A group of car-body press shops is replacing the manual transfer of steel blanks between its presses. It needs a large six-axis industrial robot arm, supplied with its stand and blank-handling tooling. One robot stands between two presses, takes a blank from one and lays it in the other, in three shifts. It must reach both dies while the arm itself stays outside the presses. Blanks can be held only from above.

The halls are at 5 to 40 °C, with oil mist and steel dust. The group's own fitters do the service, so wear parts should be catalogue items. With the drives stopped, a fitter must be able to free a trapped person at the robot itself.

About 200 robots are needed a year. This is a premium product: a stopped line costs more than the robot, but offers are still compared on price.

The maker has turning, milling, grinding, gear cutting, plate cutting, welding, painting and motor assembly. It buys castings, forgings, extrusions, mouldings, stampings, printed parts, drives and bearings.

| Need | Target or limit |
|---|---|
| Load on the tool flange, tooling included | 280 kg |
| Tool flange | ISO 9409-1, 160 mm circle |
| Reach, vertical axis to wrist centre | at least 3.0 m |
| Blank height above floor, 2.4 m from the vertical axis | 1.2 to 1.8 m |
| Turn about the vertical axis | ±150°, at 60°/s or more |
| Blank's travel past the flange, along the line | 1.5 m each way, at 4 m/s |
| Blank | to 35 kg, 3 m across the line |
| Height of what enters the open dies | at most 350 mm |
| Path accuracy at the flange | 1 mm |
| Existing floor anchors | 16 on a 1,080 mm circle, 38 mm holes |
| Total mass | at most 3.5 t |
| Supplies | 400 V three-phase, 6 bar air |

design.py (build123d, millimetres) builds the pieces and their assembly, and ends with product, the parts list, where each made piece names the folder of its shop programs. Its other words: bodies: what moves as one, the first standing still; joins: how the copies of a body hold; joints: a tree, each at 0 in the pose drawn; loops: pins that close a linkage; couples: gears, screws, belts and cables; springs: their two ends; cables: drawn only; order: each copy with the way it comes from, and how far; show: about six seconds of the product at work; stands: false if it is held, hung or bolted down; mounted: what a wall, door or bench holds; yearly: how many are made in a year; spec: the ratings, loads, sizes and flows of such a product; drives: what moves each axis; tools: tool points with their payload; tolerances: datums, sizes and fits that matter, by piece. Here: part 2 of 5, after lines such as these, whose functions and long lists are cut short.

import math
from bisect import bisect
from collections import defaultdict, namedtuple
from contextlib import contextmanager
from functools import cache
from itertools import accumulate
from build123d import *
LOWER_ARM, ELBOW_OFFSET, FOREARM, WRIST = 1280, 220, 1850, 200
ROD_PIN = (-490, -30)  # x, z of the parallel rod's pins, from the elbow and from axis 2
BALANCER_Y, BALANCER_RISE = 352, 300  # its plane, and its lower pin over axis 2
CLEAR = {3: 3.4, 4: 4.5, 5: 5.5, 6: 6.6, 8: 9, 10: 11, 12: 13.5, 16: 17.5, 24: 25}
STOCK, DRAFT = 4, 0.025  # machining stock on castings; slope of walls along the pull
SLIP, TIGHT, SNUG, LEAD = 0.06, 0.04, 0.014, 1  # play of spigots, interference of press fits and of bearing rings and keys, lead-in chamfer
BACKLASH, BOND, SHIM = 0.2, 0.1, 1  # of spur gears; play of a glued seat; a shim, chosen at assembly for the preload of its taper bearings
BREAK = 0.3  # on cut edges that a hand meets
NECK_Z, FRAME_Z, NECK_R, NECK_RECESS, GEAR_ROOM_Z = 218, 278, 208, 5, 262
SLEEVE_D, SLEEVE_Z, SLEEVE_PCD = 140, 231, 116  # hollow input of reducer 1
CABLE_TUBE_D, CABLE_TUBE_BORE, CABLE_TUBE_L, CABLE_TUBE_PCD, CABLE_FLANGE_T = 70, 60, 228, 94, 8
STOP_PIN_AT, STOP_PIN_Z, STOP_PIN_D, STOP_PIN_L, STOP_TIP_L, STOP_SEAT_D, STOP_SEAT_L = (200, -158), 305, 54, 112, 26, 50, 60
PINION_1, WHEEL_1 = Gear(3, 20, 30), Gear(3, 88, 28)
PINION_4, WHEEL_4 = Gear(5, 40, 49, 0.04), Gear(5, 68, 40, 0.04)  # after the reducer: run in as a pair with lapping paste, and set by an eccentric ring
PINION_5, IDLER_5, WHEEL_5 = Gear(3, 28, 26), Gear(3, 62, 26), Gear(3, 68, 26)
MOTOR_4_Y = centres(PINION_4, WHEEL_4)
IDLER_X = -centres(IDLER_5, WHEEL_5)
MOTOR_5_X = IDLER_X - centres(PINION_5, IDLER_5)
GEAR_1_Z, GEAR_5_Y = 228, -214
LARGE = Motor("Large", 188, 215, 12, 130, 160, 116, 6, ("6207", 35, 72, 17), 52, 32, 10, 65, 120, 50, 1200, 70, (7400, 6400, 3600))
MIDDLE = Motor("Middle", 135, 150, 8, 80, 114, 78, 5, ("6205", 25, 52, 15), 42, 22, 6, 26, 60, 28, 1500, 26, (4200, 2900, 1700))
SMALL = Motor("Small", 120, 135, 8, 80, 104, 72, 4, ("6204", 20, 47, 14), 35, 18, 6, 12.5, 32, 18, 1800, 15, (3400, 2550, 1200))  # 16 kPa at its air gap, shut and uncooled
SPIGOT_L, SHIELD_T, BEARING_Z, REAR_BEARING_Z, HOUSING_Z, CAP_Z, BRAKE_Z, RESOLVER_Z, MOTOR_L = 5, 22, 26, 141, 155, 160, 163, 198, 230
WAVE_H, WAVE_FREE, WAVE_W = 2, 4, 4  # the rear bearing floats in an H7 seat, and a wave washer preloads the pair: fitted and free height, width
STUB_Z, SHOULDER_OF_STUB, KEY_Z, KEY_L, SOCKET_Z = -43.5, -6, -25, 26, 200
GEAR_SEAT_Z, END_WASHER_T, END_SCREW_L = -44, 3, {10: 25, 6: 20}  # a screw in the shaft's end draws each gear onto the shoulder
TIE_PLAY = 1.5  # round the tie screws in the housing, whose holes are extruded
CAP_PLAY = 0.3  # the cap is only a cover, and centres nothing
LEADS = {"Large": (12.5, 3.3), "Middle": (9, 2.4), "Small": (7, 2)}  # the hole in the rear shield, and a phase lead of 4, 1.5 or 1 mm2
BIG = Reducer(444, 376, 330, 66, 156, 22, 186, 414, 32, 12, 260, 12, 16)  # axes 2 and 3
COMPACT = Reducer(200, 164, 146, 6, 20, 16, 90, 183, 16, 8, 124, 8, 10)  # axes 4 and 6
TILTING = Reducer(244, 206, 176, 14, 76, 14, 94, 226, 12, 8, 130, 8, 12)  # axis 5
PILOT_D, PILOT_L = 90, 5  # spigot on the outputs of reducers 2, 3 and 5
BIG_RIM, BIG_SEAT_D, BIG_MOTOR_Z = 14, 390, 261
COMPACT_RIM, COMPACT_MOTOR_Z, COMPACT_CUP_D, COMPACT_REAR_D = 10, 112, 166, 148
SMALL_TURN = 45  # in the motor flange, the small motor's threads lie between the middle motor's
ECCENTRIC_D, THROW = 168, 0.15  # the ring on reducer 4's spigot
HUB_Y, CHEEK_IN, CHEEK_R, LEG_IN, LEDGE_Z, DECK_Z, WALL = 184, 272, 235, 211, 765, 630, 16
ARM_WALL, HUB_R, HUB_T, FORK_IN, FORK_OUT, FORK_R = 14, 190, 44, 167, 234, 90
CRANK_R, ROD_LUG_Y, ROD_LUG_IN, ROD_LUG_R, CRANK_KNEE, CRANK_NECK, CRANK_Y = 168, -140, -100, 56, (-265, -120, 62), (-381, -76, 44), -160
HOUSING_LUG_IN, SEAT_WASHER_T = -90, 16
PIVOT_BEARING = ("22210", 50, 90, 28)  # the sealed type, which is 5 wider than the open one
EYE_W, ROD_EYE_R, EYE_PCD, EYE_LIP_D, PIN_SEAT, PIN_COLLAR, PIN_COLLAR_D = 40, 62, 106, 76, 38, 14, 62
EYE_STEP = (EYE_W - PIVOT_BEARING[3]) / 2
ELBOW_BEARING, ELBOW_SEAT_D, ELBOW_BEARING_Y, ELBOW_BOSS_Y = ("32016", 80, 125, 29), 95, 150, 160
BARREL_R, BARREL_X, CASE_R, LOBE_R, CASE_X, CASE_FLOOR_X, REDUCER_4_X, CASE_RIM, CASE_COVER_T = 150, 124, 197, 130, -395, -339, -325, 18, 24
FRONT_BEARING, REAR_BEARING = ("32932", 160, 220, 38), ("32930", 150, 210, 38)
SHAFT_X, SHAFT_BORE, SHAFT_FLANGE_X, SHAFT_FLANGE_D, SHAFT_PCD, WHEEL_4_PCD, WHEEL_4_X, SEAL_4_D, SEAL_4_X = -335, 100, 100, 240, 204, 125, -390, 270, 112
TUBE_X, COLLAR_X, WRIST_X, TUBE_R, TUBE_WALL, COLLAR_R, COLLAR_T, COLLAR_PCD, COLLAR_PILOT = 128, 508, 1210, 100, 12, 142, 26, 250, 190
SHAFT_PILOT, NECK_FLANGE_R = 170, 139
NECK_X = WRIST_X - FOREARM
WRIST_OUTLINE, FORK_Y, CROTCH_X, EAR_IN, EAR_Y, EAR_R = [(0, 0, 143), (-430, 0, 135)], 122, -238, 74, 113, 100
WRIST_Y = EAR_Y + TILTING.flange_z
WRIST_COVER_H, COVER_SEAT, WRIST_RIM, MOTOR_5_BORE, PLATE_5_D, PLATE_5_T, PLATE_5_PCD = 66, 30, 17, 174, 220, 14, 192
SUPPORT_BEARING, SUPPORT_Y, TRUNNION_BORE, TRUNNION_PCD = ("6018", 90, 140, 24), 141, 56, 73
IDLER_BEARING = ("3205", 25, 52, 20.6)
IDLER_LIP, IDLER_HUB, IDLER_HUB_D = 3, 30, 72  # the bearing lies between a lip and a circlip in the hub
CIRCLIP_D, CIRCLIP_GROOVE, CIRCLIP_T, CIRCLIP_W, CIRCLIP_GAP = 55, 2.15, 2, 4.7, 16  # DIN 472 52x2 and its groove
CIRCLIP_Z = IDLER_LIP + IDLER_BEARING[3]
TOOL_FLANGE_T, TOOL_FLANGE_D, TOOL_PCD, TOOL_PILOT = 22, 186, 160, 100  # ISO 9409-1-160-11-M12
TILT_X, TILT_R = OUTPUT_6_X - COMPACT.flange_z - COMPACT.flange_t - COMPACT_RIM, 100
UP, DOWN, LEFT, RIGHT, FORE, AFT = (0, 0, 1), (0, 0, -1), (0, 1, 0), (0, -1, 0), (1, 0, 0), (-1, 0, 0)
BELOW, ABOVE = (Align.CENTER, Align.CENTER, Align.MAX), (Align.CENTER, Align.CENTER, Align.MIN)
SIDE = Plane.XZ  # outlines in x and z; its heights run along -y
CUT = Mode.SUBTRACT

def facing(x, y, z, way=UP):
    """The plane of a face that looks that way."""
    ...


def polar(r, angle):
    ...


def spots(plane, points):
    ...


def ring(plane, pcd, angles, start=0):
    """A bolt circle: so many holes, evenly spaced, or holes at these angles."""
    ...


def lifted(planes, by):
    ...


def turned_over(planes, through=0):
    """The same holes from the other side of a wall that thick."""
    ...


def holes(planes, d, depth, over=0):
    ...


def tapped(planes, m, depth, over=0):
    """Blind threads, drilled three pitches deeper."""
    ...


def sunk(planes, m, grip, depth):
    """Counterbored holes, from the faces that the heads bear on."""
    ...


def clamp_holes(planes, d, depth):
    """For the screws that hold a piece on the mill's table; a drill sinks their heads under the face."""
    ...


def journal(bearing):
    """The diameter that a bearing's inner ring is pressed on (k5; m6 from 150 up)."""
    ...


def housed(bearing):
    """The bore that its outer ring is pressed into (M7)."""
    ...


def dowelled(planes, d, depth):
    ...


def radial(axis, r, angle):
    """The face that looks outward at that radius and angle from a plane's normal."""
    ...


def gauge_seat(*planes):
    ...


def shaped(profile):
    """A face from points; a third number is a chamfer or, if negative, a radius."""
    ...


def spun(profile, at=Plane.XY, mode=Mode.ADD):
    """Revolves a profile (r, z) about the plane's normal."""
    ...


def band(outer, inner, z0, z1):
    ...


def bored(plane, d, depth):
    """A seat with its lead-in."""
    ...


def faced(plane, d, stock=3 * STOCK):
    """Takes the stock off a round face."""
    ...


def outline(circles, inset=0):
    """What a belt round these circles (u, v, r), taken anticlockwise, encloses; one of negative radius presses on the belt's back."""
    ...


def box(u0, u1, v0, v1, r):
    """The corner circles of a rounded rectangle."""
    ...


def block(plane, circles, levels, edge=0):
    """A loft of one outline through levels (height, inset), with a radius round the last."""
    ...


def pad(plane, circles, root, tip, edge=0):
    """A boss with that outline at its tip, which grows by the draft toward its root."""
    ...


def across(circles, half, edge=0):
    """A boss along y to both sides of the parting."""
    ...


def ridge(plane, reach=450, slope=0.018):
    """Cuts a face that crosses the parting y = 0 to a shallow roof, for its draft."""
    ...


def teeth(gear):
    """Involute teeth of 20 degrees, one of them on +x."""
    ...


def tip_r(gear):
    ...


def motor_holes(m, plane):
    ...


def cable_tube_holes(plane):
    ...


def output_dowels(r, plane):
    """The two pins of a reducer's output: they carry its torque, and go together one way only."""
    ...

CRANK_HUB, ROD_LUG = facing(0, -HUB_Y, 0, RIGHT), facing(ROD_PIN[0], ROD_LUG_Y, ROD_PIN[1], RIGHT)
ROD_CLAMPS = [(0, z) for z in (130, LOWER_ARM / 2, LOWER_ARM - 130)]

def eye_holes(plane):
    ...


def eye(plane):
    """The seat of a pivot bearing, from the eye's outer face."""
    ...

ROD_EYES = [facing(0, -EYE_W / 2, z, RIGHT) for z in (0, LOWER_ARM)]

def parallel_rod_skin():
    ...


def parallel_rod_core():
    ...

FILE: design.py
def make_parallel_rod():
    with BuildPart() as p:
        add(parallel_rod_skin())
        add(parallel_rod_core(), mode=CUT)
        for face in ROD_EYES:
            faced(face, 2 * ROD_EYE_R + 10)
            eye(face)
        holes(spots(SIDE.offset(EYE_W), ROD_CLAMPS), 9, 2 * EYE_W)
    return p.part


# ================================================================ arm housing
AXIS_4 = facing(0, 0, ELBOW_OFFSET, FORE)  # heights on it are x
CASE_OUTLINE = [(0, 0, CASE_R), (MOTOR_4_Y, 0, LOBE_R)]
CASE_FACE, BARREL_FACE = facing(CASE_X, 0, ELBOW_OFFSET, AFT), AXIS_4.offset(BARREL_X)
REDUCER_4_SEAT, REDUCER_4_SPOT = facing(REDUCER_4_X, MOTOR_4_Y, ELBOW_OFFSET, FORE), COMPACT.flange_d + 12
CASE_PLUGS = spots(AXIS_4.offset(-300), [(168, 104), (168, -104)])  # oil filler and drain
LEVEL_PLUG = facing(-360, MOTOR_4_Y + LOBE_R, ELBOW_OFFSET, LEFT)
ECCENTRIC_SEAT = spots(REDUCER_4_SEAT, [(0, THROW)])[0]
BARREL_BOSS, FLUTE_HOLES = (70, ELBOW_OFFSET, 14), [facing(10, s * 58, ELBOW_OFFSET + 131) for s in (-1, 1)]
ELBOW_WEB, ELBOW_WEB_Y, ELBOW_PLUGS = [(0, 0, 86), (-22, 190, 132)], 118, [(-72, 72), (62, 80)]  # threads through the web for a harness holder; the spare mouths are plugged
LUG_CORNER, LUG_FILLET = (-389, 13), 22  # x, z of the inside corner between the rod's lug and its gusset, and its radius
GUSSET_IN, GUSSET_OUT, GUSSET_RAMP = -60, -136, (-445, -395)  # the faces of the gusset; over this stretch the lug thickens toward it
GUSSET_POCKETS = [[(-440, -30, 11), (-366, -27, 9)], [(-366, -27, 8), (-262, 74, 8), (-342, 74, 8)]]  # cored in its inner face, which leaves a flange along each edge


def along_rim(circles, inset, count):
    """Points at even steps round an outline, the first at the far side of its first circle."""
    rim = outline(circles, inset).outer_wire()
    start = rim.edges()[0].length / 2 / rim.length
    return [tuple(rim.position_at((start + k / count) % 1))[:2] for k in range(count)]


CASE_SCREWS = along_rim(CASE_OUTLINE, CASE_RIM / 2, 18)


def elbow_boss(s):
    return facing(0, s * ELBOW_BOSS_Y, 0, (0, s, 0))


@cache
def arm_housing_skin():
    with BuildPart() as p:
        with BuildPart(mode=Mode.PRIVATE) as case:
            inner = [(0, 0, CASE_R - 30), (MOTOR_4_Y, 0, LOBE_R - 12)]
            loft([AXIS_4.offset(x) * outline(c) for x, c in ((CASE_X - 20, CASE_OUTLINE), (-345, CASE_OUTLINE), (-305, inner))], ruled=True)
            ridge(AXIS_4.offset(-310))
            ridge(CASE_FACE.offset(10))
            fillet([e for e in case.edges() if e.bounding_box().size.X < 0.1 and abs(e.center().X + 345) < 0.1], 30)
            fillet([e for e in case.edges() if e.bounding_box().min.X > -330 and e.bounding_box().size.Y > 1], 12)
        add(case.part)
        with BuildPart(mode=Mode.PRIVATE) as barrel:
            spun([(0, -330), (CASE_R - 26, -330), (BARREL_R, -290, -60), (BARREL_R, BARREL_X + 10), (0, BARREL_X + 10)], AXIS_4)
            ridge(BARREL_FACE.offset(5.5))
            for s in (-1, 1):  # the two flutes along its back
                add(pad(SIDE, box(-265, 30, ELBOW_OFFSET + 131, ELBOW_OFFSET + 190, 14), s * 110, s * 44), mode=CUT)
        add(barrel.part)
        add(across([BARREL_BOSS], BARREL_R + 5, 3))
        add(across(ELBOW_WEB, ELBOW_WEB_Y, 16))
        add(across([(0, 0, FORK_R - 2)], ELBOW_BOSS_Y + STOCK))
        add(pad(SIDE, [(*ROD_PIN, ROD_LUG_R - 6), (-372, -29, 39)], 0, -ROD_LUG_Y + 3, 6))
        add(pad(SIDE, [(-358, -27, 32), (-215, 85, 22), (-360, 110, 26)], 0, -GUSSET_OUT, 6))  # gusset from the rod's lug to the barrel
        (x, z), r = LUG_CORNER, LUG_FILLET
        add(pad(SIDE, box(x - r, x + r, z - r, z + r, 2), 0, -GUSSET_OUT - 1) - pad(SIDE, [(x - r, z + r, r)], -ROD_LUG_Y, 0))
        add(pad(SIDE, [(*ROD_PIN, ROD_LUG_R)], 0, -ROD_LUG_Y + STOCK))
    return p.part


@cache
def arm_housing_core():
    with BuildPart() as p:
        add(block(AXIS_4, CASE_OUTLINE, [(CASE_X - 50, CASE_RIM), (CASE_FLOOR_X, CASE_RIM)], 6))
        front, rear = FRONT_BEARING[2] / 2, REAR_BEARING[2] / 2
        spun([(0, -345), (rear - 11, -345), (rear - 11, -280), (116, -255), (116, 25), (front - 11, 50), (front - 11, SEAL_4_X + STOCK), (SEAL_4_D / 2 - STOCK, SEAL_4_X + STOCK),
              (SEAL_4_D / 2 - STOCK, BARREL_X + 50), (0, BARREL_X + 50)], AXIS_4)
        spun(band(COMPACT.case_d - 2 * STOCK, 0, -20, 40), REDUCER_4_SEAT)
        add(across([(0, 0, ELBOW_BEARING[2] / 2 - 12)], ELBOW_BOSS_Y + 40))
        with BuildPart():
            add(block(SIDE, ELBOW_WEB, [(WALL - ELBOW_WEB_Y, WALL), (ELBOW_WEB_Y - WALL, WALL)]))
            holes([facing(0, 0, ELBOW_OFFSET - 56)], 400, 0, 200)
        with BuildPart():  # frees the rod's lug and its gusset
            extrude(facing(0, 0, -110) * shaped([(-570, 1), (-570, HOUSING_LUG_IN), (GUSSET_RAMP[0], HOUSING_LUG_IN, -40), (GUSSET_RAMP[1], GUSSET_IN, -40), (-172, GUSSET_IN), (-172, 1)]), 240)
            for pocket in GUSSET_POCKETS:
                add(pad(SIDE, pocket, 0, -HOUSING_LUG_IN - 4, 6))
            spun([(0, CASE_X - 12), (CASE_R + 2, CASE_X - 12), (CASE_R + 2, -340), (CASE_R - 28, -300), (BARREL_R + 2, -266), (BARREL_R + 2, -160), (0, -160)], AXIS_4, CUT)
    return p.part


def make_arm_housing():
    with BuildPart() as p:
        add(arm_housing_skin())
        add(arm_housing_core(), mode=CUT)
        extrude(CASE_FACE * outline(CASE_OUTLINE, -2), 20, mode=CUT)
        bored(CASE_FACE.offset(CASE_X - CASE_FLOOR_X), housed(REAR_BEARING), SHAFT_X + SHIM + REAR_BEARING[3] - CASE_FLOOR_X)
        tapped(spots(CASE_FACE, CASE_SCREWS), 6, 14)
        faced(REDUCER_4_SEAT, REDUCER_4_SPOT, 16)
        holes([ECCENTRIC_SEAT], ECCENTRIC_D, REDUCER_4_X - CASE_FLOOR_X)
        holes(ring(REDUCER_4_SEAT, COMPACT.pcd, COMPACT.screws), COMPACT.screw, REDUCER_4_X - CASE_FLOOR_X)
        faced(BARREL_FACE, 2 * BARREL_R + 10)
        bored(BARREL_FACE, SEAL_4_D, BARREL_X - SEAL_4_X)
        bored(AXIS_4.offset(SEAL_4_X), SHAFT_FLANGE_D + 6, SEAL_4_X - SHAFT_FLANGE_X + 2)
        bored(AXIS_4.offset(SHAFT_FLANGE_X - 2), housed(FRONT_BEARING), FRONT_BEARING[3] - 2)
        for s in (-1, 1):
            faced(elbow_boss(s), 2 * FORK_R + 4)
            bored(elbow_boss(s), housed(ELBOW_BEARING), ELBOW_BOSS_Y - ELBOW_BEARING_Y + ELBOW_BEARING[3])
        faced(ROD_LUG, 2 * ROD_LUG_R + 6)
        bored(ROD_LUG, PIVOT_BEARING[1], HOUSING_LUG_IN - ROD_LUG_Y)
        holes(CASE_PLUGS, 8, 45)
        holes([LEVEL_PLUG], 8, CASE_RIM + 1, 2)
        tapped(FLUTE_HOLES, 8, 10, 3)
        gauge_seat(facing(FORK_R - 1, -140, 0, FORE), facing(90, 0, ELBOW_OFFSET + BARREL_R))
        holes(spots(SIDE.offset(140), ELBOW_PLUGS), 8, 280)
    return p.part


@cache
def gear_cover_skin():
    return block(Plane.XY, CASE_OUTLINE, [(-STOCK, -0.3), (9, 0), (CASE_COVER_T + 3, 16)])


@cache
def gear_cover_core():
    with BuildPart() as p:
        add(block(Plane.XY, CASE_OUTLINE, [(-30, CASE_RIM + 1), (-STOCK, CASE_RIM), (CASE_COVER_T - 11, CASE_RIM + 8)], 5))
    return p.part


def make_gear_cover():
    with BuildPart() as p:
        add(gear_cover_skin())
        add(gear_cover_core(), mode=CUT)
        faced(facing(0, 0, 0, DOWN), 900)
        faced(facing(0, 0, CASE_COVER_T), 900)
        bored(facing(0, 0, CASE_COVER_T), CABLE_TUBE_D, CASE_COVER_T)
        holes(cable_tube_holes(facing(0, 0, CASE_COVER_T)), 6, CASE_COVER_T)
        sunk(spots(facing(0, 0, 10), CASE_SCREWS), 6, 10, 20)
    return p.part


# ================================================================ forearm: z along axis 4
def tubular(profile, bore):
    """Skin and core of a round casting that is parted along its axis."""
    with BuildPart() as skin:
        spun(profile)
        ridge(facing(0, 0, profile[0][1] + 2.5, DOWN))
        ridge(facing(0, 0, profile[-1][1] - 2.5))
    with BuildPart() as core:
        spun([(0, bore[0][1] - 60), (bore[0][0], bore[0][1] - 60), *bore[1:-1], (bore[-1][0], bore[-1][1] + 60), (0, bore[-1][1] + 60)])
    return skin.part, core.part


def collar(z, way, r=COLLAR_R):
    """The cast profile of a flange whose face is at z and looks along way, with its sweep into the tube."""
    points = [(0, z + way * 2 * STOCK), (r + 3, z + way * 2 * STOCK), (r + 3, z - way * (COLLAR_T + 1.5)), (TUBE_R, z - way * (COLLAR_T + 7), -9)]
    return points[::-way]


COLLAR_STEP = [(TUBE_R + 12, -COLLAR_T), (TUBE_R + 12, -COLLAR_T - 4), (TUBE_R + 10, -COLLAR_T - 6)]  # inside the screws' seat, bevelled into the cast sweep


def flange_cut(z, way, r=COLLAR_R):
    """What the lathe takes off such a flange: face, rim and the seat of the screws."""
    plane = facing(0, 0, z, (0, 0, way))
    faced(plane, 2 * r + 20)
    spun([(r - LEAD, 0), (r + 10, 0), (r + 10, -COLLAR_T - 6), *COLLAR_STEP[::-1], (r, -COLLAR_T, BREAK), (r, -LEAD)], plane, CUT)


SHAFT_PROFILE = [(SHAFT_BORE / 2, SHAFT_X, LEAD), (journal(REAR_BEARING) / 2, SHAFT_X, LEAD), (journal(REAR_BEARING) / 2, SHAFT_X + 50), (FRONT_BEARING[1] / 2 - 3, SHAFT_X + 60),
                 (FRONT_BEARING[1] / 2 - 3, SHAFT_FLANGE_X - 50), (journal(FRONT_BEARING) / 2, SHAFT_FLANGE_X - 44), (journal(FRONT_BEARING) / 2, SHAFT_FLANGE_X), (88, SHAFT_FLANGE_X), (88, SEAL_4_X + 1),
                 (SHAFT_FLANGE_D / 2, SEAL_4_X + 1, LEAD), (SHAFT_FLANGE_D / 2, TUBE_X), ((SHAFT_PILOT - SLIP) / 2, TUBE_X), ((SHAFT_PILOT - SLIP) / 2, TUBE_X + 6, LEAD), (SHAFT_BORE / 2, TUBE_X + 6)]
SHAFT_HOLES = ring(facing(0, 0, SEAL_4_X + 1, DOWN), SHAFT_PCD, 12, 15)
WHEEL_4_HOLES = ring(facing(0, 0, SHAFT_X, DOWN), WHEEL_4_PCD, 10)
WHEEL_4_DOWELS = ring(facing(0, 0, SHAFT_X, DOWN), WHEEL_4_PCD, (18, 162))
SHAFT_DOWEL, COLLAR_DOWEL, NECK_DOWEL = facing(SHAFT_PCD / 2, 0, TUBE_X), facing(COLLAR_PCD / 2, 0, COLLAR_X), facing(COLLAR_PCD / 2, 0, WRIST_X)  # one clocks each flange


@cache
def hollow_shaft_casting():
    r, start, end = FRONT_BEARING[1] / 2, SHAFT_X - 2 * STOCK, TUBE_X + 6 + 2 * STOCK
    skin = [(0, start), (r, start), (r + 3, SHAFT_FLANGE_X - 12), (91, SHAFT_FLANGE_X - STOCK), (92, SEAL_4_X - 6, -4), (SHAFT_FLANGE_D / 2 + 3, SEAL_4_X - 1), (SHAFT_FLANGE_D / 2 + 3, TUBE_X + STOCK), (88, end), (0, end)]
    return tubular(skin, [(SHAFT_BORE / 2 - 3, SHAFT_X), (SHAFT_BORE / 2 - 3, SHAFT_X + 40), (62, SHAFT_X + 70), (62, TUBE_X)])


def make_hollow_shaft():
    with BuildPart() as p:
        spun([(0, SHAFT_X), *SHAFT_PROFILE[1:-1], (0, TUBE_X + 6)])
        add(hollow_shaft_casting()[1], mode=CUT)
        bored(facing(0, 0, SHAFT_X, DOWN), SHAFT_BORE, 10)
        tapped(WHEEL_4_HOLES, 12, 26)
        dowelled(WHEEL_4_DOWELS, 12, 15)
        holes([SHAFT_DOWEL], 12, TUBE_X - SEAL_4_X)
        holes(SHAFT_HOLES, CLEAR[12], TUBE_X - SEAL_4_X)
    return p.part


TUBE_WINDOW = (255, 385, 34)  # centres of its round ends, half its width


@cache
def forearm_tube_casting():
    skin = [(0, TUBE_X - 2 * STOCK), (COLLAR_R, TUBE_X - 2 * STOCK), (COLLAR_R, TUBE_X + 12), (TUBE_R, TUBE_X + 42, -30), *collar(COLLAR_X, 1)]
    skin, core = tubular(skin, [(81, TUBE_X), (81, TUBE_X + 40), (TUBE_R - TUBE_WALL, TUBE_X + 70), (TUBE_R - TUBE_WALL, COLLAR_X)])
    with BuildPart() as p:
        add(core)
        add(pad(facing(0, 0, 0, FORE), [(0, TUBE_WINDOW[0], TUBE_WINDOW[2]), (0, TUBE_WINDOW[1], TUBE_WINDOW[2])], 0, 130))
    return skin, p.part


def make_forearm_tube():
    skin, core = forearm_tube_casting()
    with BuildPart() as p:
        add(skin)
        add(core, mode=CUT)
        faced(facing(0, 0, TUBE_X, DOWN), 320)
        spun([(COLLAR_R - BREAK - 1, 1), (COLLAR_R + 1, 1), (COLLAR_R + 1, -BREAK - 1)], facing(0, 0, TUBE_X, DOWN), CUT)
        bored(facing(0, 0, TUBE_X, DOWN), SHAFT_PILOT, 8)
        flange_cut(COLLAR_X, 1)
        bored(facing(0, 0, COLLAR_X), COLLAR_PILOT, 8)
        tapped(lifted(SHAFT_HOLES, -15), 12, 20)
        holes(ring(facing(0, 0, COLLAR_X), COLLAR_PCD, 12, 15), CLEAR[12], COLLAR_T)
        dowelled(turned_over([SHAFT_DOWEL]) + [COLLAR_DOWEL], 12, 15)
        gauge_seat(facing(0, COLLAR_R, TUBE_X + 7, LEFT))
        tapped([facing(0, COLLAR_R, COLLAR_X - COLLAR_T / 2, LEFT)], 8, 14)
    return p.part


@cache
def extension_casting():
    skin = [*collar(COLLAR_X - 6, -1)[:2], (COLLAR_R + 3, COLLAR_X + COLLAR_T - 4, -10), (TUBE_R, COLLAR_X + COLLAR_T + 16, -40), *collar(WRIST_X, 1, NECK_FLANGE_R)[:2], *collar(WRIST_X + 6, 1, NECK_FLANGE_R)[2:]]
    return tubular(skin, [(84, COLLAR_X), (84, COLLAR_X + 30), (TUBE_R - TUBE_WALL, COLLAR_X + 50), (TUBE_R - TUBE_WALL, WRIST_X - 50), (84, WRIST_X - 30), (84, WRIST_X)])


def make_extension():
    skin, core = extension_casting()
    with BuildPart() as p:
        add(skin)
        add(core, mode=CUT)
        for z, way, r in ((COLLAR_X, -1, COLLAR_R), (WRIST_X, 1, NECK_FLANGE_R)):
            spigot = (COLLAR_PILOT - SLIP) / 2
            seat = [(r, -COLLAR_T, BREAK), *COLLAR_STEP] if way > 0 else [(r, -COLLAR_T - 6)]
            spun([(0, 6), (spigot, 6, LEAD), (spigot, 0), (r - LEAD, 0), (r, -LEAD), *seat, (160, -COLLAR_T - 6), (160, 20), (0, 20)], facing(0, 0, z, (0, 0, way)), CUT)
        tapped(ring(facing(0, 0, COLLAR_X, DOWN), COLLAR_PCD, 12, 15), 12, 17)
        holes(ring(facing(0, 0, WRIST_X), COLLAR_PCD, 12, 15), CLEAR[12], COLLAR_T)
        dowelled(turned_over([COLLAR_DOWEL]) + [NECK_DOWEL], 12, 15)
    return p.part


# ================================================================ wrist
WRIST_NECK = facing(NECK_X, 0, 0, AFT)
COVER_SCREWS = {-1: along_rim(WRIST_OUTLINE, WRIST_RIM / 2, 28), 1: along_rim(WRIST_OUTLINE, WRIST_RIM / 2, 16)}
WRIST_PLUGS = [(-180, 76), (-180, -76), (-490, 0)]  # the first two are oil filler and drain of axis 5, worked from between the fork's arms
CROTCH_SLOPE = 30
HOOD = Plane((CROTCH_X - 70 * math.cos(math.radians(CROTCH_SLOPE)), 0, 56 + 70 * math.sin(math.radians(CROTCH_SLOPE))), x_dir=(polar(1, CROTCH_SLOPE)[0], 0, -polar(1, CROTCH_SLOPE)[1]),
             z_dir=(polar(1, CROTCH_SLOPE)[1], 0, polar(1, CROTCH_SLOPE)[0]))
HOOD_HOLES = [(54, -48), (54, 48)]
RECESS_ANGLE, RECESS_DEPTH, RECESS = 55, 6, box(-15, 15, -19, 19, 7)  # in the front of each arm; the right one holds the gauge seat of axis 5
RECESSES = [radial(facing(0, s * 154, 0, RIGHT), WRIST_OUTLINE[0][2] - RECESS_DEPTH, RECESS_ANGLE) for s in (-1, 1)]
SOCKET_WAY, SOCKET_WAY_D = facing(MOTOR_5_X - 80, -WRIST_Y, 0, RIGHT), 44  # lets motor 5 in with its socket on


def wrist_side(s, x=0):
    return facing(x, s * WRIST_Y, 0, (0, s, 0))


@cache
def wrist_fork_skin():
    with BuildPart() as p:
        add(across(WRIST_OUTLINE, WRIST_Y + STOCK))
        with BuildPart(mode=Mode.PRIVATE) as neck:
            spun([(0, NECK_X - 10), (NECK_FLANGE_R, NECK_X - 10), (NECK_FLANGE_R + 2, NECK_X + 110, -400), (112, -420), (0, -420)], facing(0, 0, 0, FORE))
            ridge(WRIST_NECK.offset(5.5))
        add(neck.part)
        fillet(p.edges(Select.NEW), 28)
        back = 104 / math.tan(math.radians(CROTCH_SLOPE))
        loft([facing(0, 0, z) * outline(box(CROTCH_X - x, 230, -FORK_Y, FORK_Y, 48)) for z, x in ((-160, back), (-56, 0), (56, 0), (160, back))], ruled=True, mode=CUT)
        fillet(p.edges(Select.NEW), 22)
    return p.part


@cache
def wrist_fork_core():
    with BuildPart() as p:
        add(block(SIDE, [(MOTOR_5_X, 0, 78), (-440, 0, 108)], [(-WRIST_Y + 20, 0), (WRIST_Y - 24, 0)], 10))  # room of motor 5
        add(block(SIDE, [(MOTOR_5_X, 0, MOTOR_5_BORE / 2 - STOCK)], [(WRIST_Y + 40, 1), (FORK_Y + 16, 0)]))
        spun([(0, NECK_X - 60), (91, NECK_X - 60), (91, NECK_X + 40), (112, NECK_X + 70), (112, -560), (96, -470), (0, -470)], facing(0, 0, 0, FORE))
        with BuildPart(mode=Mode.PRIVATE) as tray:  # the harness's way along the right arm
            add(block(SIDE, [(-10, 0, 112), (-432, 0, 112)], [(-WRIST_Y - 40, 1), (-FORK_Y - 18, 0)], 8))
            spun(band(SUPPORT_BEARING[2] + 36, 0, 0, SUPPORT_Y + SUPPORT_BEARING[3] + 4), facing(0, 0, 0, LEFT), CUT)
        add(tray.part)
        spun(band(SUPPORT_BEARING[2] - 16, 0, 0, WRIST_Y), facing(0, 0, 0, LEFT))
        add(pad(SIDE, [(0, 0, TILTING.case_d / 2 - STOCK - 3)], FORK_Y - 10, WRIST_Y + 40))
        for x, z in WRIST_PLUGS:
            add(block(SIDE, [(x, z, 40)], [(WRIST_Y + 40, 1), (FORK_Y + 18 if z else WRIST_Y - 8, 0)], 6))
        extrude(HOOD.offset(-30) * outline(box(-48, 34, -42, 42, 14)), 40)  # service window
        for floor in RECESSES:
            extrude(floor * outline(RECESS), RECESS_DEPTH + 30)
    return p.part


def make_wrist_fork():
    with BuildPart() as p:
        add(wrist_fork_skin())
        add(wrist_fork_core(), mode=CUT)
        for s in (-1, 1):
            faced(wrist_side(s), 1200)
            tapped([facing(x, s * WRIST_Y, z, (0, s, 0)) for x, z in COVER_SCREWS[s]], 6, 14)
        bored(wrist_side(-1), TILTING.case_d, WRIST_Y - FORK_Y)
        tapped(ring(wrist_side(-1), TILTING.pcd, TILTING.screws, 15), TILTING.screw, 18)
        bored(wrist_side(-1, MOTOR_5_X), MOTOR_5_BORE, 42)
        holes([SOCKET_WAY], SOCKET_WAY_D, 42)
        tapped(ring(wrist_side(-1, MOTOR_5_X), PLATE_5_PCD, 6, 30), 6, 14)
        dowelled([wrist_side(-1, IDLER_X)], IDLER_BEARING[1], 32)
        bored(facing(0, SUPPORT_Y + SUPPORT_BEARING[3] + 4, 0, LEFT), housed(SUPPORT_BEARING), SUPPORT_BEARING[3] + 4)
        faced(WRIST_NECK, 300)
        bored(WRIST_NECK, COLLAR_PILOT, 8)
        tapped(ring(WRIST_NECK, COLLAR_PCD, 12, 15), 12, 28)
        dowelled(ring(WRIST_NECK, COLLAR_PCD, 1), 12, 15)
        gauge_seat(RECESSES[1])
        holes(spots(SIDE.offset(WRIST_Y), WRIST_PLUGS), 8, 2 * WRIST_Y)
        holes(spots(HOOD, HOOD_HOLES), 6, 30)
    return p.part


@cache
def wrist_cover_skin():
    return block(Plane.XY, WRIST_OUTLINE, [(-STOCK, -0.6), (22, 0), (WRIST_COVER_H, 25)], 16)


@cache
def wrist_cover_core():
    return block(Plane.XY, WRIST_OUTLINE, [(-30, WRIST_RIM + 1), (-STOCK, WRIST_RIM), (28, WRIST_RIM + 1), (WRIST_COVER_H - 8, 36)], 6)


def wrist_cover(s):
    with BuildPart() as p:
        add(wrist_cover_skin())
        add(wrist_cover_core(), mode=CUT)
        faced(facing(0, 0, 0, DOWN), 1200)
        sunk(spots(facing(0, 0, COVER_SEAT), COVER_SCREWS[s]), 6, COVER_SEAT, WRIST_COVER_H)
    return p.part


def make_gear_side_cover():
    return wrist_cover(-1)


def make_cable_side_cover():
    return wrist_cover(1)


def make_wrist_hood():
    with BuildPart() as p:
        loft([facing(0, 0, 0) * outline(box(-66, 66, -64, 64, 14)), facing(0, 0, 8) * outline(box(-66, 66, -64, 64, 14))], ruled=True)
        with BuildPart() as crown:
            loft([facing(0, 0, 8) * outline(box(-65, 45, -63, 63, 14)), facing(0, 0, 44) * outline(box(-14, 36, -54, 54, 14))], ruled=True)
            fillet(crown.faces().sort_by(Axis.Z)[-1].edges(), 7)
        loft([facing(0, 0, z) * outline(c) for z, c in ((0, box(-58, 39, -57, 57, 10)), (8, box(-58, 39, -57, 57, 10)), (39, box(-13, 31, -49, 49, 10)))], ruled=True, mode=CUT)
        holes(spots(facing(0, 0, 8), HOOD_HOLES), CLEAR[6], 8)
    return p.part


TILT_FACE = facing(TILT_X, 0, 0, FORE)
TILT_SIDE_CLAMPS = [(94, 30), (94, -30), (-64, 64), (-64, -64)]  # holes to screw it to the mill's table


def ear(s):
    return facing(0, s * EAR_Y, 0, (0, s, 0))


@cache
def tilt_housing_skin():
    with BuildPart() as p:
        with BuildPart() as barrel:
            spun([(0, 10), (TILT_R - 6, 10), (TILT_R, 50), (TILT_R, TILT_X + 10), (0, TILT_X + 10)], facing(0, 0, 0, FORE))
            ridge(TILT_FACE.offset(5.5))
        add(across([(0, 0, EAR_R - 3), (68, 0, 52)], EAR_Y - 6, 10))
        add(across([(0, 0, TILTING.output_d / 2 - 4)], EAR_Y + STOCK))
        spun([(0, -6), (13, -6), (12, 2), (0, 3)], facing(112, 0, TILT_R))  # the round boss on its front, between two small ones
        add(across([(90, 76, 7)], 68, 3))
    return p.part


@cache
def tilt_housing_core():
    with BuildPart() as p:
        extrude(facing(0, 0, -130) * outline([(-130, 20 - EAR_IN, 20), (10, 64 - EAR_IN, 64), (10, EAR_IN - 64, 64), (-130, EAR_IN - 20, 20)]), 260)
        spun(band(COMPACT_CUP_D - 2 * STOCK, 0, 30, TILT_X + 50), facing(0, 0, 0, FORE))
        spun([(0, 0), (36, 60), (36, 74), (TRUNNION_BORE / 2, 82), (TRUNNION_BORE / 2, EAR_Y + 40), (0, EAR_Y + 40)], facing(0, 0, 0, LEFT))
    return p.part


def make_tilt_housing():
    with BuildPart() as p:
        add(tilt_housing_skin())
        add(tilt_housing_core(), mode=CUT)
        faced(TILT_FACE, 2 * TILT_R + 10)
        bored(TILT_FACE, COMPACT_CUP_D, TILT_X - 64)
        tapped(ring(TILT_FACE, COMPACT.pcd, COMPACT.screws), COMPACT.screw, 18)
        for s in (-1, 1):
            faced(ear(s), TILTING.output_d + 10)
            bored(ear(s), PILOT_D, PILOT_L + (s < 0))
        tapped(ring(ear(-1), TILTING.out_pcd, TILTING.out_screws, 22.5), TILTING.out_screw, 24)
        dowelled(output_dowels(TILTING, ear(-1)), 12, 15)
        tapped(ring(ear(1).offset(-PILOT_L), TRUNNION_PCD, 6), 8, 18)
        gauge_seat(facing(0, EAR_Y - 24, EAR_R - 3), facing(88, 0, TILT_R))
        holes(spots(SIDE.offset(EAR_Y), TILT_SIDE_CLAMPS), 6.6, 2 * EAR_Y)
    return p.part

# ================================================================ turned pieces: profiles are (r, z, chamfer), anticlockwise from the lowest face
def turned(profile):
    with BuildPart() as p:
        spun(profile)
    return p.part


CABLE_TUBE = [(CABLE_TUBE_BORE / 2, -CABLE_TUBE_L, LEAD), ((CABLE_TUBE_D - SLIP) / 2, -CABLE_TUBE_L, LEAD), ((CABLE_TUBE_D - SLIP) / 2, 0), (54, 0), (54, CABLE_FLANGE_T, LEAD), (CABLE_TUBE_BORE / 2, CABLE_FLANGE_T, 2)]
STOP_PIN_PROFILE = [(0, 2 - STOP_SEAT_L), ((STOP_SEAT_D + TIGHT) / 2, 2 - STOP_SEAT_L, LEAD), ((STOP_SEAT_D + TIGHT) / 2, 0), (STOP_PIN_D / 2, 0),
                    (STOP_PIN_D / 2, STOP_PIN_L - STOP_TIP_L, LEAD), (STOP_SEAT_D / 2, STOP_PIN_L - STOP_TIP_L), (STOP_SEAT_D / 2, STOP_PIN_L, LEAD), (0, STOP_PIN_L)]
JOURNAL_L = PIVOT_BEARING[3] - 0.5
PIVOT_PIN = [(0, -PIN_SEAT), ((PIVOT_BEARING[1] + TIGHT) / 2, -PIN_SEAT, LEAD), ((PIVOT_BEARING[1] + TIGHT) / 2, 0), (PIN_COLLAR_D / 2, 0), (PIN_COLLAR_D / 2, PIN_COLLAR), (journal(PIVOT_BEARING) / 2, PIN_COLLAR),
             (journal(PIVOT_BEARING) / 2, PIN_COLLAR + JOURNAL_L, LEAD), (0, PIN_COLLAR + JOURNAL_L)]
PIN_WASHER = [(CLEAR[12] / 2, 0), (30, 0), (30, 5, LEAD), (CLEAR[12] / 2, 5)]  # it only locates the ring: its screw is set to 20 N m, with threadlocker
SEAT_WASHER = [(CLEAR[16] / 2, 0), (32, 0), (32, SEAT_WASHER_T, LEAD), (CLEAR[16] / 2, SEAT_WASHER_T)]  # behind the lug: it draws the pin's collar onto the face
EYE_COVER = [(39, -EYE_STEP), ((PIVOT_BEARING[2] - SLIP) / 2, -EYE_STEP, LEAD), ((PIVOT_BEARING[2] - SLIP) / 2, 0), (60, 0), (60, 6, LEAD), (46, 6), (41, 16), (0, 16), (0, 13), (39, 13)]
ELBOW_END, ELBOW_COLLAR = -200, BALANCER_Y - PIVOT_BEARING[3] / 2
ELBOW_JOURNAL, SLEEVE_LIP = ELBOW_BEARING[1] - SLIP / 2, FORK_OUT + 0.5  # the shaft slides through both rings; the sleeve stops on its end, clear of the fork
ELBOW_SHAFT = [(0, ELBOW_END), (ELBOW_JOURNAL / 2, ELBOW_END, LEAD), (ELBOW_JOURNAL / 2, ELBOW_BEARING_Y), ((ELBOW_SEAT_D + TIGHT) / 2, ELBOW_BEARING_Y, LEAD), ((ELBOW_SEAT_D + TIGHT) / 2, FORK_OUT),
               (62, FORK_OUT), (62, FORK_OUT + 8), (52, FORK_OUT + 22), (52, 326, 2), (PIN_COLLAR_D / 2, 326), (PIN_COLLAR_D / 2, ELBOW_COLLAR), (journal(PIVOT_BEARING) / 2, ELBOW_COLLAR),
               (journal(PIVOT_BEARING) / 2, ELBOW_COLLAR + JOURNAL_L, LEAD), (0, ELBOW_COLLAR + JOURNAL_L)]
ELBOW_SLEEVE = [((ELBOW_JOURNAL + SLIP) / 2, ELBOW_BEARING_Y + SHIM, LEAD), ((ELBOW_SEAT_D - SLIP) / 2, ELBOW_BEARING_Y + SHIM, LEAD), ((ELBOW_SEAT_D - SLIP) / 2, SLEEVE_LIP), (62, SLEEVE_LIP), (62, FORK_OUT + 6, 2),
                (16, FORK_OUT + 6, LEAD), (16, 220), (CLEAR[16] / 2, 220), (CLEAR[16] / 2, -ELBOW_END), ((ELBOW_JOURNAL + SLIP) / 2, -ELBOW_END)]
TRUNNION_END = SUPPORT_Y + SUPPORT_BEARING[3]
TRUNNION = [(TRUNNION_BORE / 2, EAR_Y - PILOT_L, LEAD), ((PILOT_D - SLIP) / 2, EAR_Y - PILOT_L, LEAD), ((PILOT_D - SLIP) / 2, SUPPORT_Y - 6), (journal(SUPPORT_BEARING) / 2, SUPPORT_Y - 5),
            (journal(SUPPORT_BEARING) / 2, TRUNNION_END), (52, TRUNNION_END), (52, TRUNNION_END + 8, LEAD), (TRUNNION_BORE / 2, TRUNNION_END + 8, 2)]
IDLER_STEP = -GEAR_5_Y - WRIST_Y + 3
IDLER_END = IDLER_STEP + IDLER_BEARING[3] - 0.3
IDLER_PIN = [(0, -30), ((IDLER_BEARING[1] + TIGHT) / 2, -30, LEAD), ((IDLER_BEARING[1] + TIGHT) / 2, 0), (16, 0), (16, IDLER_STEP), (journal(IDLER_BEARING) / 2, IDLER_STEP), (journal(IDLER_BEARING) / 2, IDLER_END, LEAD), (0, IDLER_END)]
PLATE_5 = [(MIDDLE.spigot / 2, 0, LEAD), (PLATE_5_D / 2, 0, LEAD), (PLATE_5_D / 2, PLATE_5_T, LEAD), (MIDDLE.spigot / 2, PLATE_5_T)]
COMPACT_BACK = COMPACT.flange_z + COMPACT.flange_t
WRIST_MOTOR_FLANGE = [((COMPACT_REAR_D + SLIP) / 2, COMPACT_BACK, LEAD), (COMPACT.flange_d / 2, COMPACT_BACK), (COMPACT.flange_d / 2, COMPACT_BACK + COMPACT_RIM, LEAD), ((COMPACT_CUP_D - SLIP) / 2, COMPACT_BACK + COMPACT_RIM),
                      ((COMPACT_CUP_D - SLIP) / 2, COMPACT_MOTOR_Z, LEAD), (SMALL.spigot / 2, COMPACT_MOTOR_Z, LEAD), (SMALL.spigot / 2, COMPACT.length + 1), ((COMPACT_REAR_D + SLIP) / 2, COMPACT.length + 1)]
TOOL_FLANGE = [((COMPACT.output_d + SLIP) / 2, -TOOL_FLANGE_T - 3, LEAD), (TOOL_FLANGE_D / 2, -TOOL_FLANGE_T - 3, LEAD), (TOOL_FLANGE_D / 2, 0, LEAD), (TOOL_PILOT / 2, 0, LEAD), (TOOL_PILOT / 2, -8), (20, -8),
               (20, -TOOL_FLANGE_T), ((COMPACT.output_d + SLIP) / 2, -TOOL_FLANGE_T)]
TOOL_HOLES, TOOL_DOWEL, JACKING_HOLES = ring(Plane.XY, TOOL_PCD, range(-150, 180, 30)), ring(Plane.XY, TOOL_PCD, (180,)), ring(Plane.XY, COMPACT.out_pcd, 2)


def make_cable_tube():
    with BuildPart() as p:
        spun(CABLE_TUBE)
        holes(cable_tube_holes(facing(0, 0, CABLE_FLANGE_T)), CLEAR[6], CABLE_FLANGE_T)
    return p.part


def make_stop_pin():
    return turned(STOP_PIN_PROFILE)


def make_pivot_pin():
    with BuildPart() as p:
        spun(PIVOT_PIN)
        tapped([facing(0, 0, PIN_COLLAR + JOURNAL_L)], 12, 24)
        tapped([facing(0, 0, -PIN_SEAT, DOWN)], 16, 31)
    return p.part


def make_seat_washer():
    return turned(SEAT_WASHER)


def make_pin_washer():
    return turned(PIN_WASHER)


def make_eye_cover():
    with BuildPart() as p:
        spun(EYE_COVER)
        holes(eye_holes(facing(0, 0, 6)), CLEAR[6], 6)
    return p.part


def make_elbow_shaft():
    with BuildPart() as p:
        spun(ELBOW_SHAFT)
        tapped([facing(0, 0, ELBOW_COLLAR + JOURNAL_L)], 12, 24)
        tapped([facing(0, 0, ELBOW_END, DOWN)], 16, 34)
    return p.part


def make_elbow_sleeve():
    return turned(ELBOW_SLEEVE)


def make_trunnion():
    with BuildPart() as p:
        spun(TRUNNION)
        holes(ring(facing(0, 0, TRUNNION_END + 8), TRUNNION_PCD, 6), CLEAR[8], TRUNNION_END + 8 - EAR_Y + PILOT_L)
    return p.part


def make_idler_pin():
    with BuildPart() as p:
        spun(IDLER_PIN)
        tapped([facing(0, 0, IDLER_END)], 5, 13)
    return p.part


def make_motor_plate():
    with BuildPart() as p:
        spun(PLATE_5)
        holes(motor_holes(MIDDLE, facing(0, 0, PLATE_5_T)), MIDDLE.screw, PLATE_5_T)
        holes(ring(facing(0, 0, PLATE_5_T), PLATE_5_PCD, 6, 30), CLEAR[6], PLATE_5_T)
    return p.part


ECCENTRIC_BORE, ECCENTRIC_L = COMPACT.case_d - SLIP - TIGHT / 2, COMPACT.flange_z - COMPACT.case_z


def make_eccentric_ring():
    """Pressed on reducer 4, which is then turned hole by hole to where its pinion has 0.02 to 0.06 of play."""
    with BuildPart() as p:
        spun(band(ECCENTRIC_D - SLIP, 0, 0, ECCENTRIC_L))
        holes([facing(0, -THROW, ECCENTRIC_L)], ECCENTRIC_BORE, ECCENTRIC_L)
    return p.part


def make_wrist_motor_flange():
    with BuildPart() as p:
        spun(WRIST_MOTOR_FLANGE)
        holes(ring(facing(0, 0, COMPACT_BACK + COMPACT_RIM), COMPACT.pcd, COMPACT.screws), CLEAR[COMPACT.screw], COMPACT_RIM)
        for m, turn in ((MIDDLE, 0), (SMALL, SMALL_TURN)):
            tapped(motor_holes(m, facing(0, 0, COMPACT_MOTOR_Z).rotated((0, 0, turn))), m.screw, 15)
    return p.part


def make_tool_flange():
    with BuildPart() as p:
        spun(TOOL_FLANGE)
        sunk(ring(facing(0, 0, -11), COMPACT.out_pcd, COMPACT.out_screws, 22.5), COMPACT.out_screw, TOOL_FLANGE_T - 11, 11)
        tapped(TOOL_HOLES, 12, 15)
        dowelled(TOOL_DOWEL, 12, 15)
        holes(JACKING_HOLES, 8, TOOL_FLANGE_T)
        holes(output_dowels(COMPACT, Plane.XY), 12, TOOL_FLANGE_T)
        gauge_seat(radial(Plane.XY.offset(-TOOL_FLANGE_T + 5), TOOL_FLANGE_D / 2, 90))
    return p.part


# ================================================================ motor flange of axes 2 and 3, in its reducer's axes
BIG_BACK = BIG.flange_z + BIG.flange_t
SHOULDER_PLUGS = spots(facing(0, 0, BIG_MOTOR_Z - 18), [(0, -135), (0, 135)])  # oil filler and drain


@cache
def shoulder_flange_skin():
    with BuildPart() as p:
        rim = BIG.flange_d / 2
        spun([(0, BIG_BACK - STOCK), (rim + 0.5, BIG_BACK - STOCK), (rim, BIG_BACK + BIG_RIM + STOCK), (192, BIG_BACK + BIG_RIM + STOCK), (190, BIG_BACK + 24, -8), (171, BIG_BACK + 28, -8), (168, BIG_MOTOR_Z - 18, -16), (0, BIG_MOTOR_Z - 16)])
        add(pad(Plane.XY, box(-100, 100, -100, 100, 24), BIG_MOTOR_Z - 30, BIG_MOTOR_Z + STOCK))
    return p.part


@cache
def shoulder_flange_core():
    pilot, bore = BIG.case_d / 2 - STOCK, LARGE.spigot / 2 - STOCK
    return turned([(0, BIG_BACK - 40), (pilot, BIG_BACK - 40), (pilot, BIG.length + 2), (160, BIG.length + 6, -8), (156, BIG_MOTOR_Z - 34, -10), (bore, BIG_MOTOR_Z - 34), (bore - 2, BIG_MOTOR_Z + 40), (0, BIG_MOTOR_Z + 40)])


def make_shoulder_flange():
    with BuildPart() as p:
        add(shoulder_flange_skin())
        add(shoulder_flange_core(), mode=CUT)
        faced(facing(0, 0, BIG_BACK, DOWN), 460)
        bored(facing(0, 0, BIG_BACK, DOWN), BIG.case_d + SLIP, BIG.length + 1 - BIG_BACK)
        spun(band(470, BIG_SEAT_D, BIG_BACK + BIG_RIM, BIG_BACK + BIG_RIM + 10), mode=CUT)
        faced(facing(0, 0, BIG_MOTOR_Z), 300)
        bored(facing(0, 0, BIG_MOTOR_Z), LARGE.spigot, 34)
        tapped(motor_holes(LARGE, facing(0, 0, BIG_MOTOR_Z)), LARGE.screw, 22)
        holes(ring(facing(0, 0, BIG_BACK + BIG_RIM), BIG.pcd, BIG.screws), CLEAR[BIG.screw], BIG_RIM)
        holes(SHOULDER_PLUGS, 8, 16, 2)
    return p.part


# ================================================================ gears: teeth from z = 0 to their width; hobbed and case-hardened, with their flanks unground
TUBE_SEAL = (CABLE_TUBE_D, 90, 10)
KEY_H = {10: (8, 5), 6: (6, 3.5)}  # DIN 6885: height, depth in the shaft


def keyway_to(m):
    return m.stub / 2 + KEY_H[m.key][0] - KEY_H[m.key][1] + 0.3


def keyed(m, z0, z1):
    """The bore of a hub on that motor's shaft."""
    holes([facing(0, 0, z1)], m.stub, z1 - z0)
    with Locations((keyway_to(m) / 2, 0, z0)):
        Box(keyway_to(m), m.key + SLIP, z1 - z0, align=ABOVE, mode=CUT)


def pinion_face(gear):
    """Where the teeth of a motor's pinion begin, in the motor's axes."""
    return GEAR_1_Z - FRAME_Z if gear is PINION_1 else WRIST_Y + GEAR_5_Y - gear.width


def pinion_blank(gear, m):
    """Its hub reaches to the shaft's shoulder, and a recess takes the end washer."""
    hub, end, seat, recess = m.stub / 2 + 7, SHOULDER_OF_STUB - pinion_face(gear), GEAR_SEAT_Z - pinion_face(gear), m.stub / 2 + 5
    return [(recess, 0), (tip_r(gear), 0), (tip_r(gear), gear.width), (hub, gear.width), (hub, end, LEAD), (m.stub / 2, end, 0.5), (m.stub / 2, seat), (recess, seat)]


def pinion(gear, m):
    with BuildPart() as p:
        extrude(teeth(gear), gear.width, dir=UP)
        spun(band(m.stub + 14, 0, 1, end := SHOULDER_OF_STUB - pinion_face(gear)))
        with BuildPart(mode=Mode.INTERSECT):
            spun([(r + (r == tip_r(gear)), *rest) for r, *rest in pinion_blank(gear, m)])
        keyed(m, 0, end)
    return p.part


def make_pinion_1():
    return pinion(PINION_1, LARGE)


def make_pinion_5():
    return pinion(PINION_5, MIDDLE)


def blank(gear, low, high, z0=0):
    """A wheel's profile: the points on its lower face, its rim, the points on its upper face."""
    return [*low, (tip_r(gear), z0), (tip_r(gear), gear.width), *high]


def wheel(gear, profile):
    extrude(teeth(gear), gear.width, dir=UP)
    with BuildPart() as turned_blank:
        spun([(r + (r == tip_r(gear)), *rest) for r, *rest in profile])
    add(turned_blank.part, mode=Mode.INTERSECT)


WHEEL_1_WEB = 19
WHEEL_1_BLANK = blank(WHEEL_1, [(38, 3), (SLEEVE_D / 2, 3), (SLEEVE_D / 2, 0, LEAD)],
                     [(108, WHEEL_1.width), (108, WHEEL_1_WEB, -2), (TUBE_SEAL[1] / 2, WHEEL_1_WEB, LEAD), (TUBE_SEAL[1] / 2, WHEEL_1_WEB - TUBE_SEAL[2]), (38, WHEEL_1_WEB - TUBE_SEAL[2])])
PINION_4_BLANK = blank(PINION_4, [(30, 4), (COMPACT.output_d / 2, 4), (COMPACT.output_d / 2, 0, LEAD)], [(78, PINION_4.width), (78, 20, -2), (30, 20)])
IDLER_BLANK = blank(IDLER_5, [(22, 0)], [(IDLER_HUB_D / 2, IDLER_5.width), (IDLER_HUB_D / 2, IDLER_HUB, LEAD), (housed(IDLER_BEARING) / 2, IDLER_HUB, LEAD), (housed(IDLER_BEARING) / 2, IDLER_LIP), (22, IDLER_LIP)])
WHEEL_5_BLANK = blank(WHEEL_5, [(6, 3), (25, 3), (25, 0, LEAD)], [(84, WHEEL_5.width), (84, 13, -2), (6, 13)])
WHEEL_4_HUB, WHEEL_4_HUB_D, WHEEL_4_WEB, WHEEL_4_RECESS = SHAFT_X - WHEEL_4_X, 168, 20, 290
WHEEL_4_CLAMPS = ring(facing(0, 0, WHEEL_4.width), 230, 4)  # holes to screw it to the mill's table


def make_wheel_1():
    with BuildPart() as p:
        wheel(WHEEL_1, WHEEL_1_BLANK)
        holes(ring(facing(0, 0, WHEEL_1_WEB), SLEEVE_PCD, 8), CLEAR[8], WHEEL_1_WEB)
    return p.part


def make_pinion_4():
    with BuildPart() as p:
        wheel(PINION_4, PINION_4_BLANK)
        holes(ring(facing(0, 0, 20), COMPACT.out_pcd, COMPACT.out_screws, 22.5), CLEAR[COMPACT.out_screw], 16)
        holes(output_dowels(COMPACT, facing(0, 0, 20)), 12, 16)
    return p.part


def make_wheel_4():
    with BuildPart() as p:
        extrude(teeth(WHEEL_4), WHEEL_4.width, dir=UP)
        spun([(0, 1), (WHEEL_4_HUB_D / 2, 1), (WHEEL_4_HUB_D / 2, WHEEL_4_HUB), ((SHAFT_BORE - SLIP) / 2, WHEEL_4_HUB), ((SHAFT_BORE - SLIP) / 2, WHEEL_4_HUB + 6), (0, WHEEL_4_HUB + 6)])
        spun(band(WHEEL_4_RECESS, WHEEL_4_HUB_D, 0, WHEEL_4.width - WHEEL_4_WEB), mode=CUT)
        holes([facing(0, 0, 0, DOWN)], CABLE_TUBE_D + 6, WHEEL_4_HUB + 6)
        bored(facing(0, 0, 0, DOWN), TUBE_SEAL[1], TUBE_SEAL[2])
        sunk(ring(facing(0, 0, 20, DOWN), WHEEL_4_PCD, 10), 12, WHEEL_4_HUB - 20, 20)
        dowelled(turned_over(lifted(WHEEL_4_DOWELS, WHEEL_4_X)), 12, 15)
        clamp_holes(WHEEL_4_CLAMPS + turned_over(WHEEL_4_CLAMPS, WHEEL_4_WEB), 6.6, WHEEL_4_WEB)
    return p.part


def make_idler():
    with BuildPart() as p:
        wheel(IDLER_5, IDLER_BLANK)
        spun([(IDLER_HUB_D / 2, IDLER_LIP), *IDLER_BLANK[-4:-1]])
        spun(band(CIRCLIP_D, 0, CIRCLIP_Z, CIRCLIP_Z + CIRCLIP_GROOVE), mode=CUT)
    return p.part


def make_wheel_5():
    with BuildPart() as p:
        wheel(WHEEL_5, WHEEL_5_BLANK)
        holes(ring(facing(0, 0, 13), 34, 6), CLEAR[6], 10)
    return p.part


# ================================================================ motors: z from the flange toward the rear
def octagon(side):
    return [polar(side / 2 / math.cos(math.pi / 8), 22.5 + 45 * k) for k in range(8)]


def tie_holes(m, z):
    return ring(facing(0, 0, z), m.bore / 2 + m.side / 2 / math.cos(math.pi / 8), 4, 22.5)


def housing_section(m):
    """The extruded octagon, with two grooves in each main flat."""
    a, points = m.side, []
    flat = [(a / 2 - d * 0.02 * a, v * a) for v, d in ((-0.18, 0), (-0.18, 1), (-0.12, 1), (-0.12, 0), (0.12, 0), (0.12, 1), (0.18, 1), (0.18, 0))]
    for k in range(4):
        c, s = polar(1, 90 * k)
        points += [(u * c - v * s, u * s + v * c) for u, v in flat] + octagon(a)[2 * k:2 * k + 2]
    return points


def make_motor_housing(m):
    with BuildPart() as p:
        extrude(facing(0, 0, SHIELD_T) * shaped(housing_section(m)), HOUSING_Z - SHIELD_T)
        spun([(0, SHIELD_T), (m.bore / 2 + LEAD, SHIELD_T), (m.bore / 2, SHIELD_T + LEAD), (m.bore / 2, HOUSING_Z - LEAD), (m.bore / 2 + LEAD, HOUSING_Z), (0, HOUSING_Z)], mode=CUT)
        holes(tie_holes(m, HOUSING_Z), m.tie + TIE_PLAY, HOUSING_Z - SHIELD_T)
    return p.part


def front_shield_profile(m):
    outer, width = housed(m.bearing), m.bearing[3]
    corner = m.pcd / 2 + m.screw + 1
    return [(m.seal / 2, -SPIGOT_L, 0.5), ((m.spigot - SLIP) / 2, -SPIGOT_L, LEAD), ((m.spigot - SLIP) / 2, 0), (corner, 0), (corner, SHIELD_T), ((m.bore - SLIP) / 2, SHIELD_T), ((m.bore - SLIP) / 2, BEARING_Z, LEAD),
            (outer / 2, BEARING_Z, 0.5), (outer / 2, BEARING_Z - width), (m.seal / 2 - 2, BEARING_Z - width), (m.seal / 2 - 2, 2), (m.seal / 2, 2)]


def make_front_shield(m):
    with BuildPart() as p:
        spun(front_shield_profile(m))
        Box(m.side, m.side, 80, mode=Mode.INTERSECT)
        holes(motor_holes(m, facing(0, 0, SHIELD_T)), CLEAR[m.screw], SHIELD_T)
        tapped(tie_holes(m, SHIELD_T), m.tie, 14)
    return p.part


def rear_shield_profile(m):
    """The tie screws pass through its flange and clamp it between housing and cap: so it holds the brake's torque and the resolver's zero."""
    outer, width, spigot, corner = m.bearing[2] + SNUG, m.bearing[3] + WAVE_H, (m.bore - SLIP) / 2, math.ceil(m.side / 2 / math.cos(math.pi / 8)) + 1
    in_cap = (m.bore - CAP_PLAY) / 2
    return [(outer / 2, REAR_BEARING_Z, 0.5), (spigot, REAR_BEARING_Z, LEAD), (spigot, HOUSING_Z), (corner, HOUSING_Z), (corner, CAP_Z), (in_cap, CAP_Z), (in_cap, BRAKE_Z, 0.5), (outer / 2 - 4, BRAKE_Z),
            (outer / 2 - 4, REAR_BEARING_Z + width), (outer / 2, REAR_BEARING_Z + width)]


def lead_hole(m):
    return facing(0.355 * m.side, 0, BRAKE_Z)


def brake_holes(m, z):
    return ring(facing(0, 0, z), round(0.54 * m.side), 3, 60)


def resolver_holes(z):
    return ring(facing(0, 0, z), 42, 2, 90)


def make_rear_shield(m):
    with BuildPart() as p:
        spun(rear_shield_profile(m))
        extrude(shaped(octagon(m.side)), MOTOR_L, mode=Mode.INTERSECT)
        holes(tie_holes(m, CAP_Z), CLEAR[m.tie], CAP_Z - HOUSING_Z)
        tapped(brake_holes(m, BRAKE_Z), 4, 12)
        holes([lead_hole(m)], LEADS[m.name][0], BRAKE_Z - REAR_BEARING_Z)
    return p.part


def cap_circles(m):
    return [(*polar((m.side / 2 - 8) / math.cos(math.pi / 8), 22.5 + 45 * k), 8) for k in range(8)]


@cache
def motor_cap_skin(m):
    with BuildPart() as p:
        add(block(Plane.XY, cap_circles(m), [(CAP_Z - STOCK, -1), (MOTOR_L + STOCK, 1)]))
        spun([(0, 0), (m.side, 0), (m.side, MOTOR_L - 0.09 * m.side - 18), (m.side / 2 + 4, MOTOR_L - 0.09 * m.side), (0.42 * m.side, MOTOR_L), (0, MOTOR_L)], mode=Mode.INTERSECT)
    return p.part


@cache
def motor_cap_core(m):
    return turned([(0, CAP_Z - 30), (0.4 * m.side, CAP_Z - 30), (0.4 * m.side, CAP_Z), (0.39 * m.side, MOTOR_L - 7, -5), (0, MOTOR_L - 7)])


TIE_HEAD_Z = MOTOR_L - 40


def make_motor_cap(m):
    with BuildPart() as p:
        add(motor_cap_skin(m))
        add(motor_cap_core(m), mode=CUT)
        faced(facing(0, 0, CAP_Z, DOWN), 2 * m.side)
        holes([facing(0, 0, CAP_Z, DOWN)], m.bore, BRAKE_Z - CAP_Z + 1)  # deeper than the shield's spigot, so that the rim bears
        sunk(tie_holes(m, TIE_HEAD_Z), m.tie, TIE_HEAD_Z - CAP_Z, MOTOR_L - TIE_HEAD_Z)
        holes([facing(m.side / 2 + 2, 0, SOCKET_Z, FORE)], 20, 0.14 * m.side + 2)
    return p.part


def shaft_steps(m):
    """Diameter, from and to: stub, front bearing, rotor, rear bearing, brake hub, resolver."""
    d = m.bearing[1]
    return [(m.stub + SNUG, STUB_Z, SHOULDER_OF_STUB), (journal(m.bearing), SHOULDER_OF_STUB, BEARING_Z), (d + 7, BEARING_Z, REAR_BEARING_Z), (journal(m.bearing), REAR_BEARING_Z, BRAKE_Z), (d - 3, BRAKE_Z, BRAKE_Z + 19), (12, BRAKE_Z + 19, RESOLVER_Z + 18)]


def shaft_profile(m):
    points = [(0, STUB_Z)]
    for k, (across_, z0, z1) in enumerate(shaft_steps(m)):
        points += [(across_ / 2, z0, 0.5) if k <= 2 else (across_ / 2, z0), (across_ / 2, z1, 0.5) if k >= 2 else (across_ / 2, z1)]
    return points + [(0, RESOLVER_Z + 18)]


def key_floor(m):
    return Plane((m.stub / 2 - KEY_H[m.key][1], 0, KEY_Z), x_dir=UP, z_dir=FORE)


def keyseat(m):
    with BuildSketch(key_floor(m)) as s:
        SlotOverall(KEY_L, m.key - SNUG)
    return s.sketch


def make_motor_shaft(m):
    with BuildPart() as p:
        spun(shaft_profile(m))
        extrude(keyseat(m), 10, mode=CUT)
        tapped([facing(0, 0, STUB_Z, DOWN)], m.key, END_SCREW_L[m.key])
    return p.part
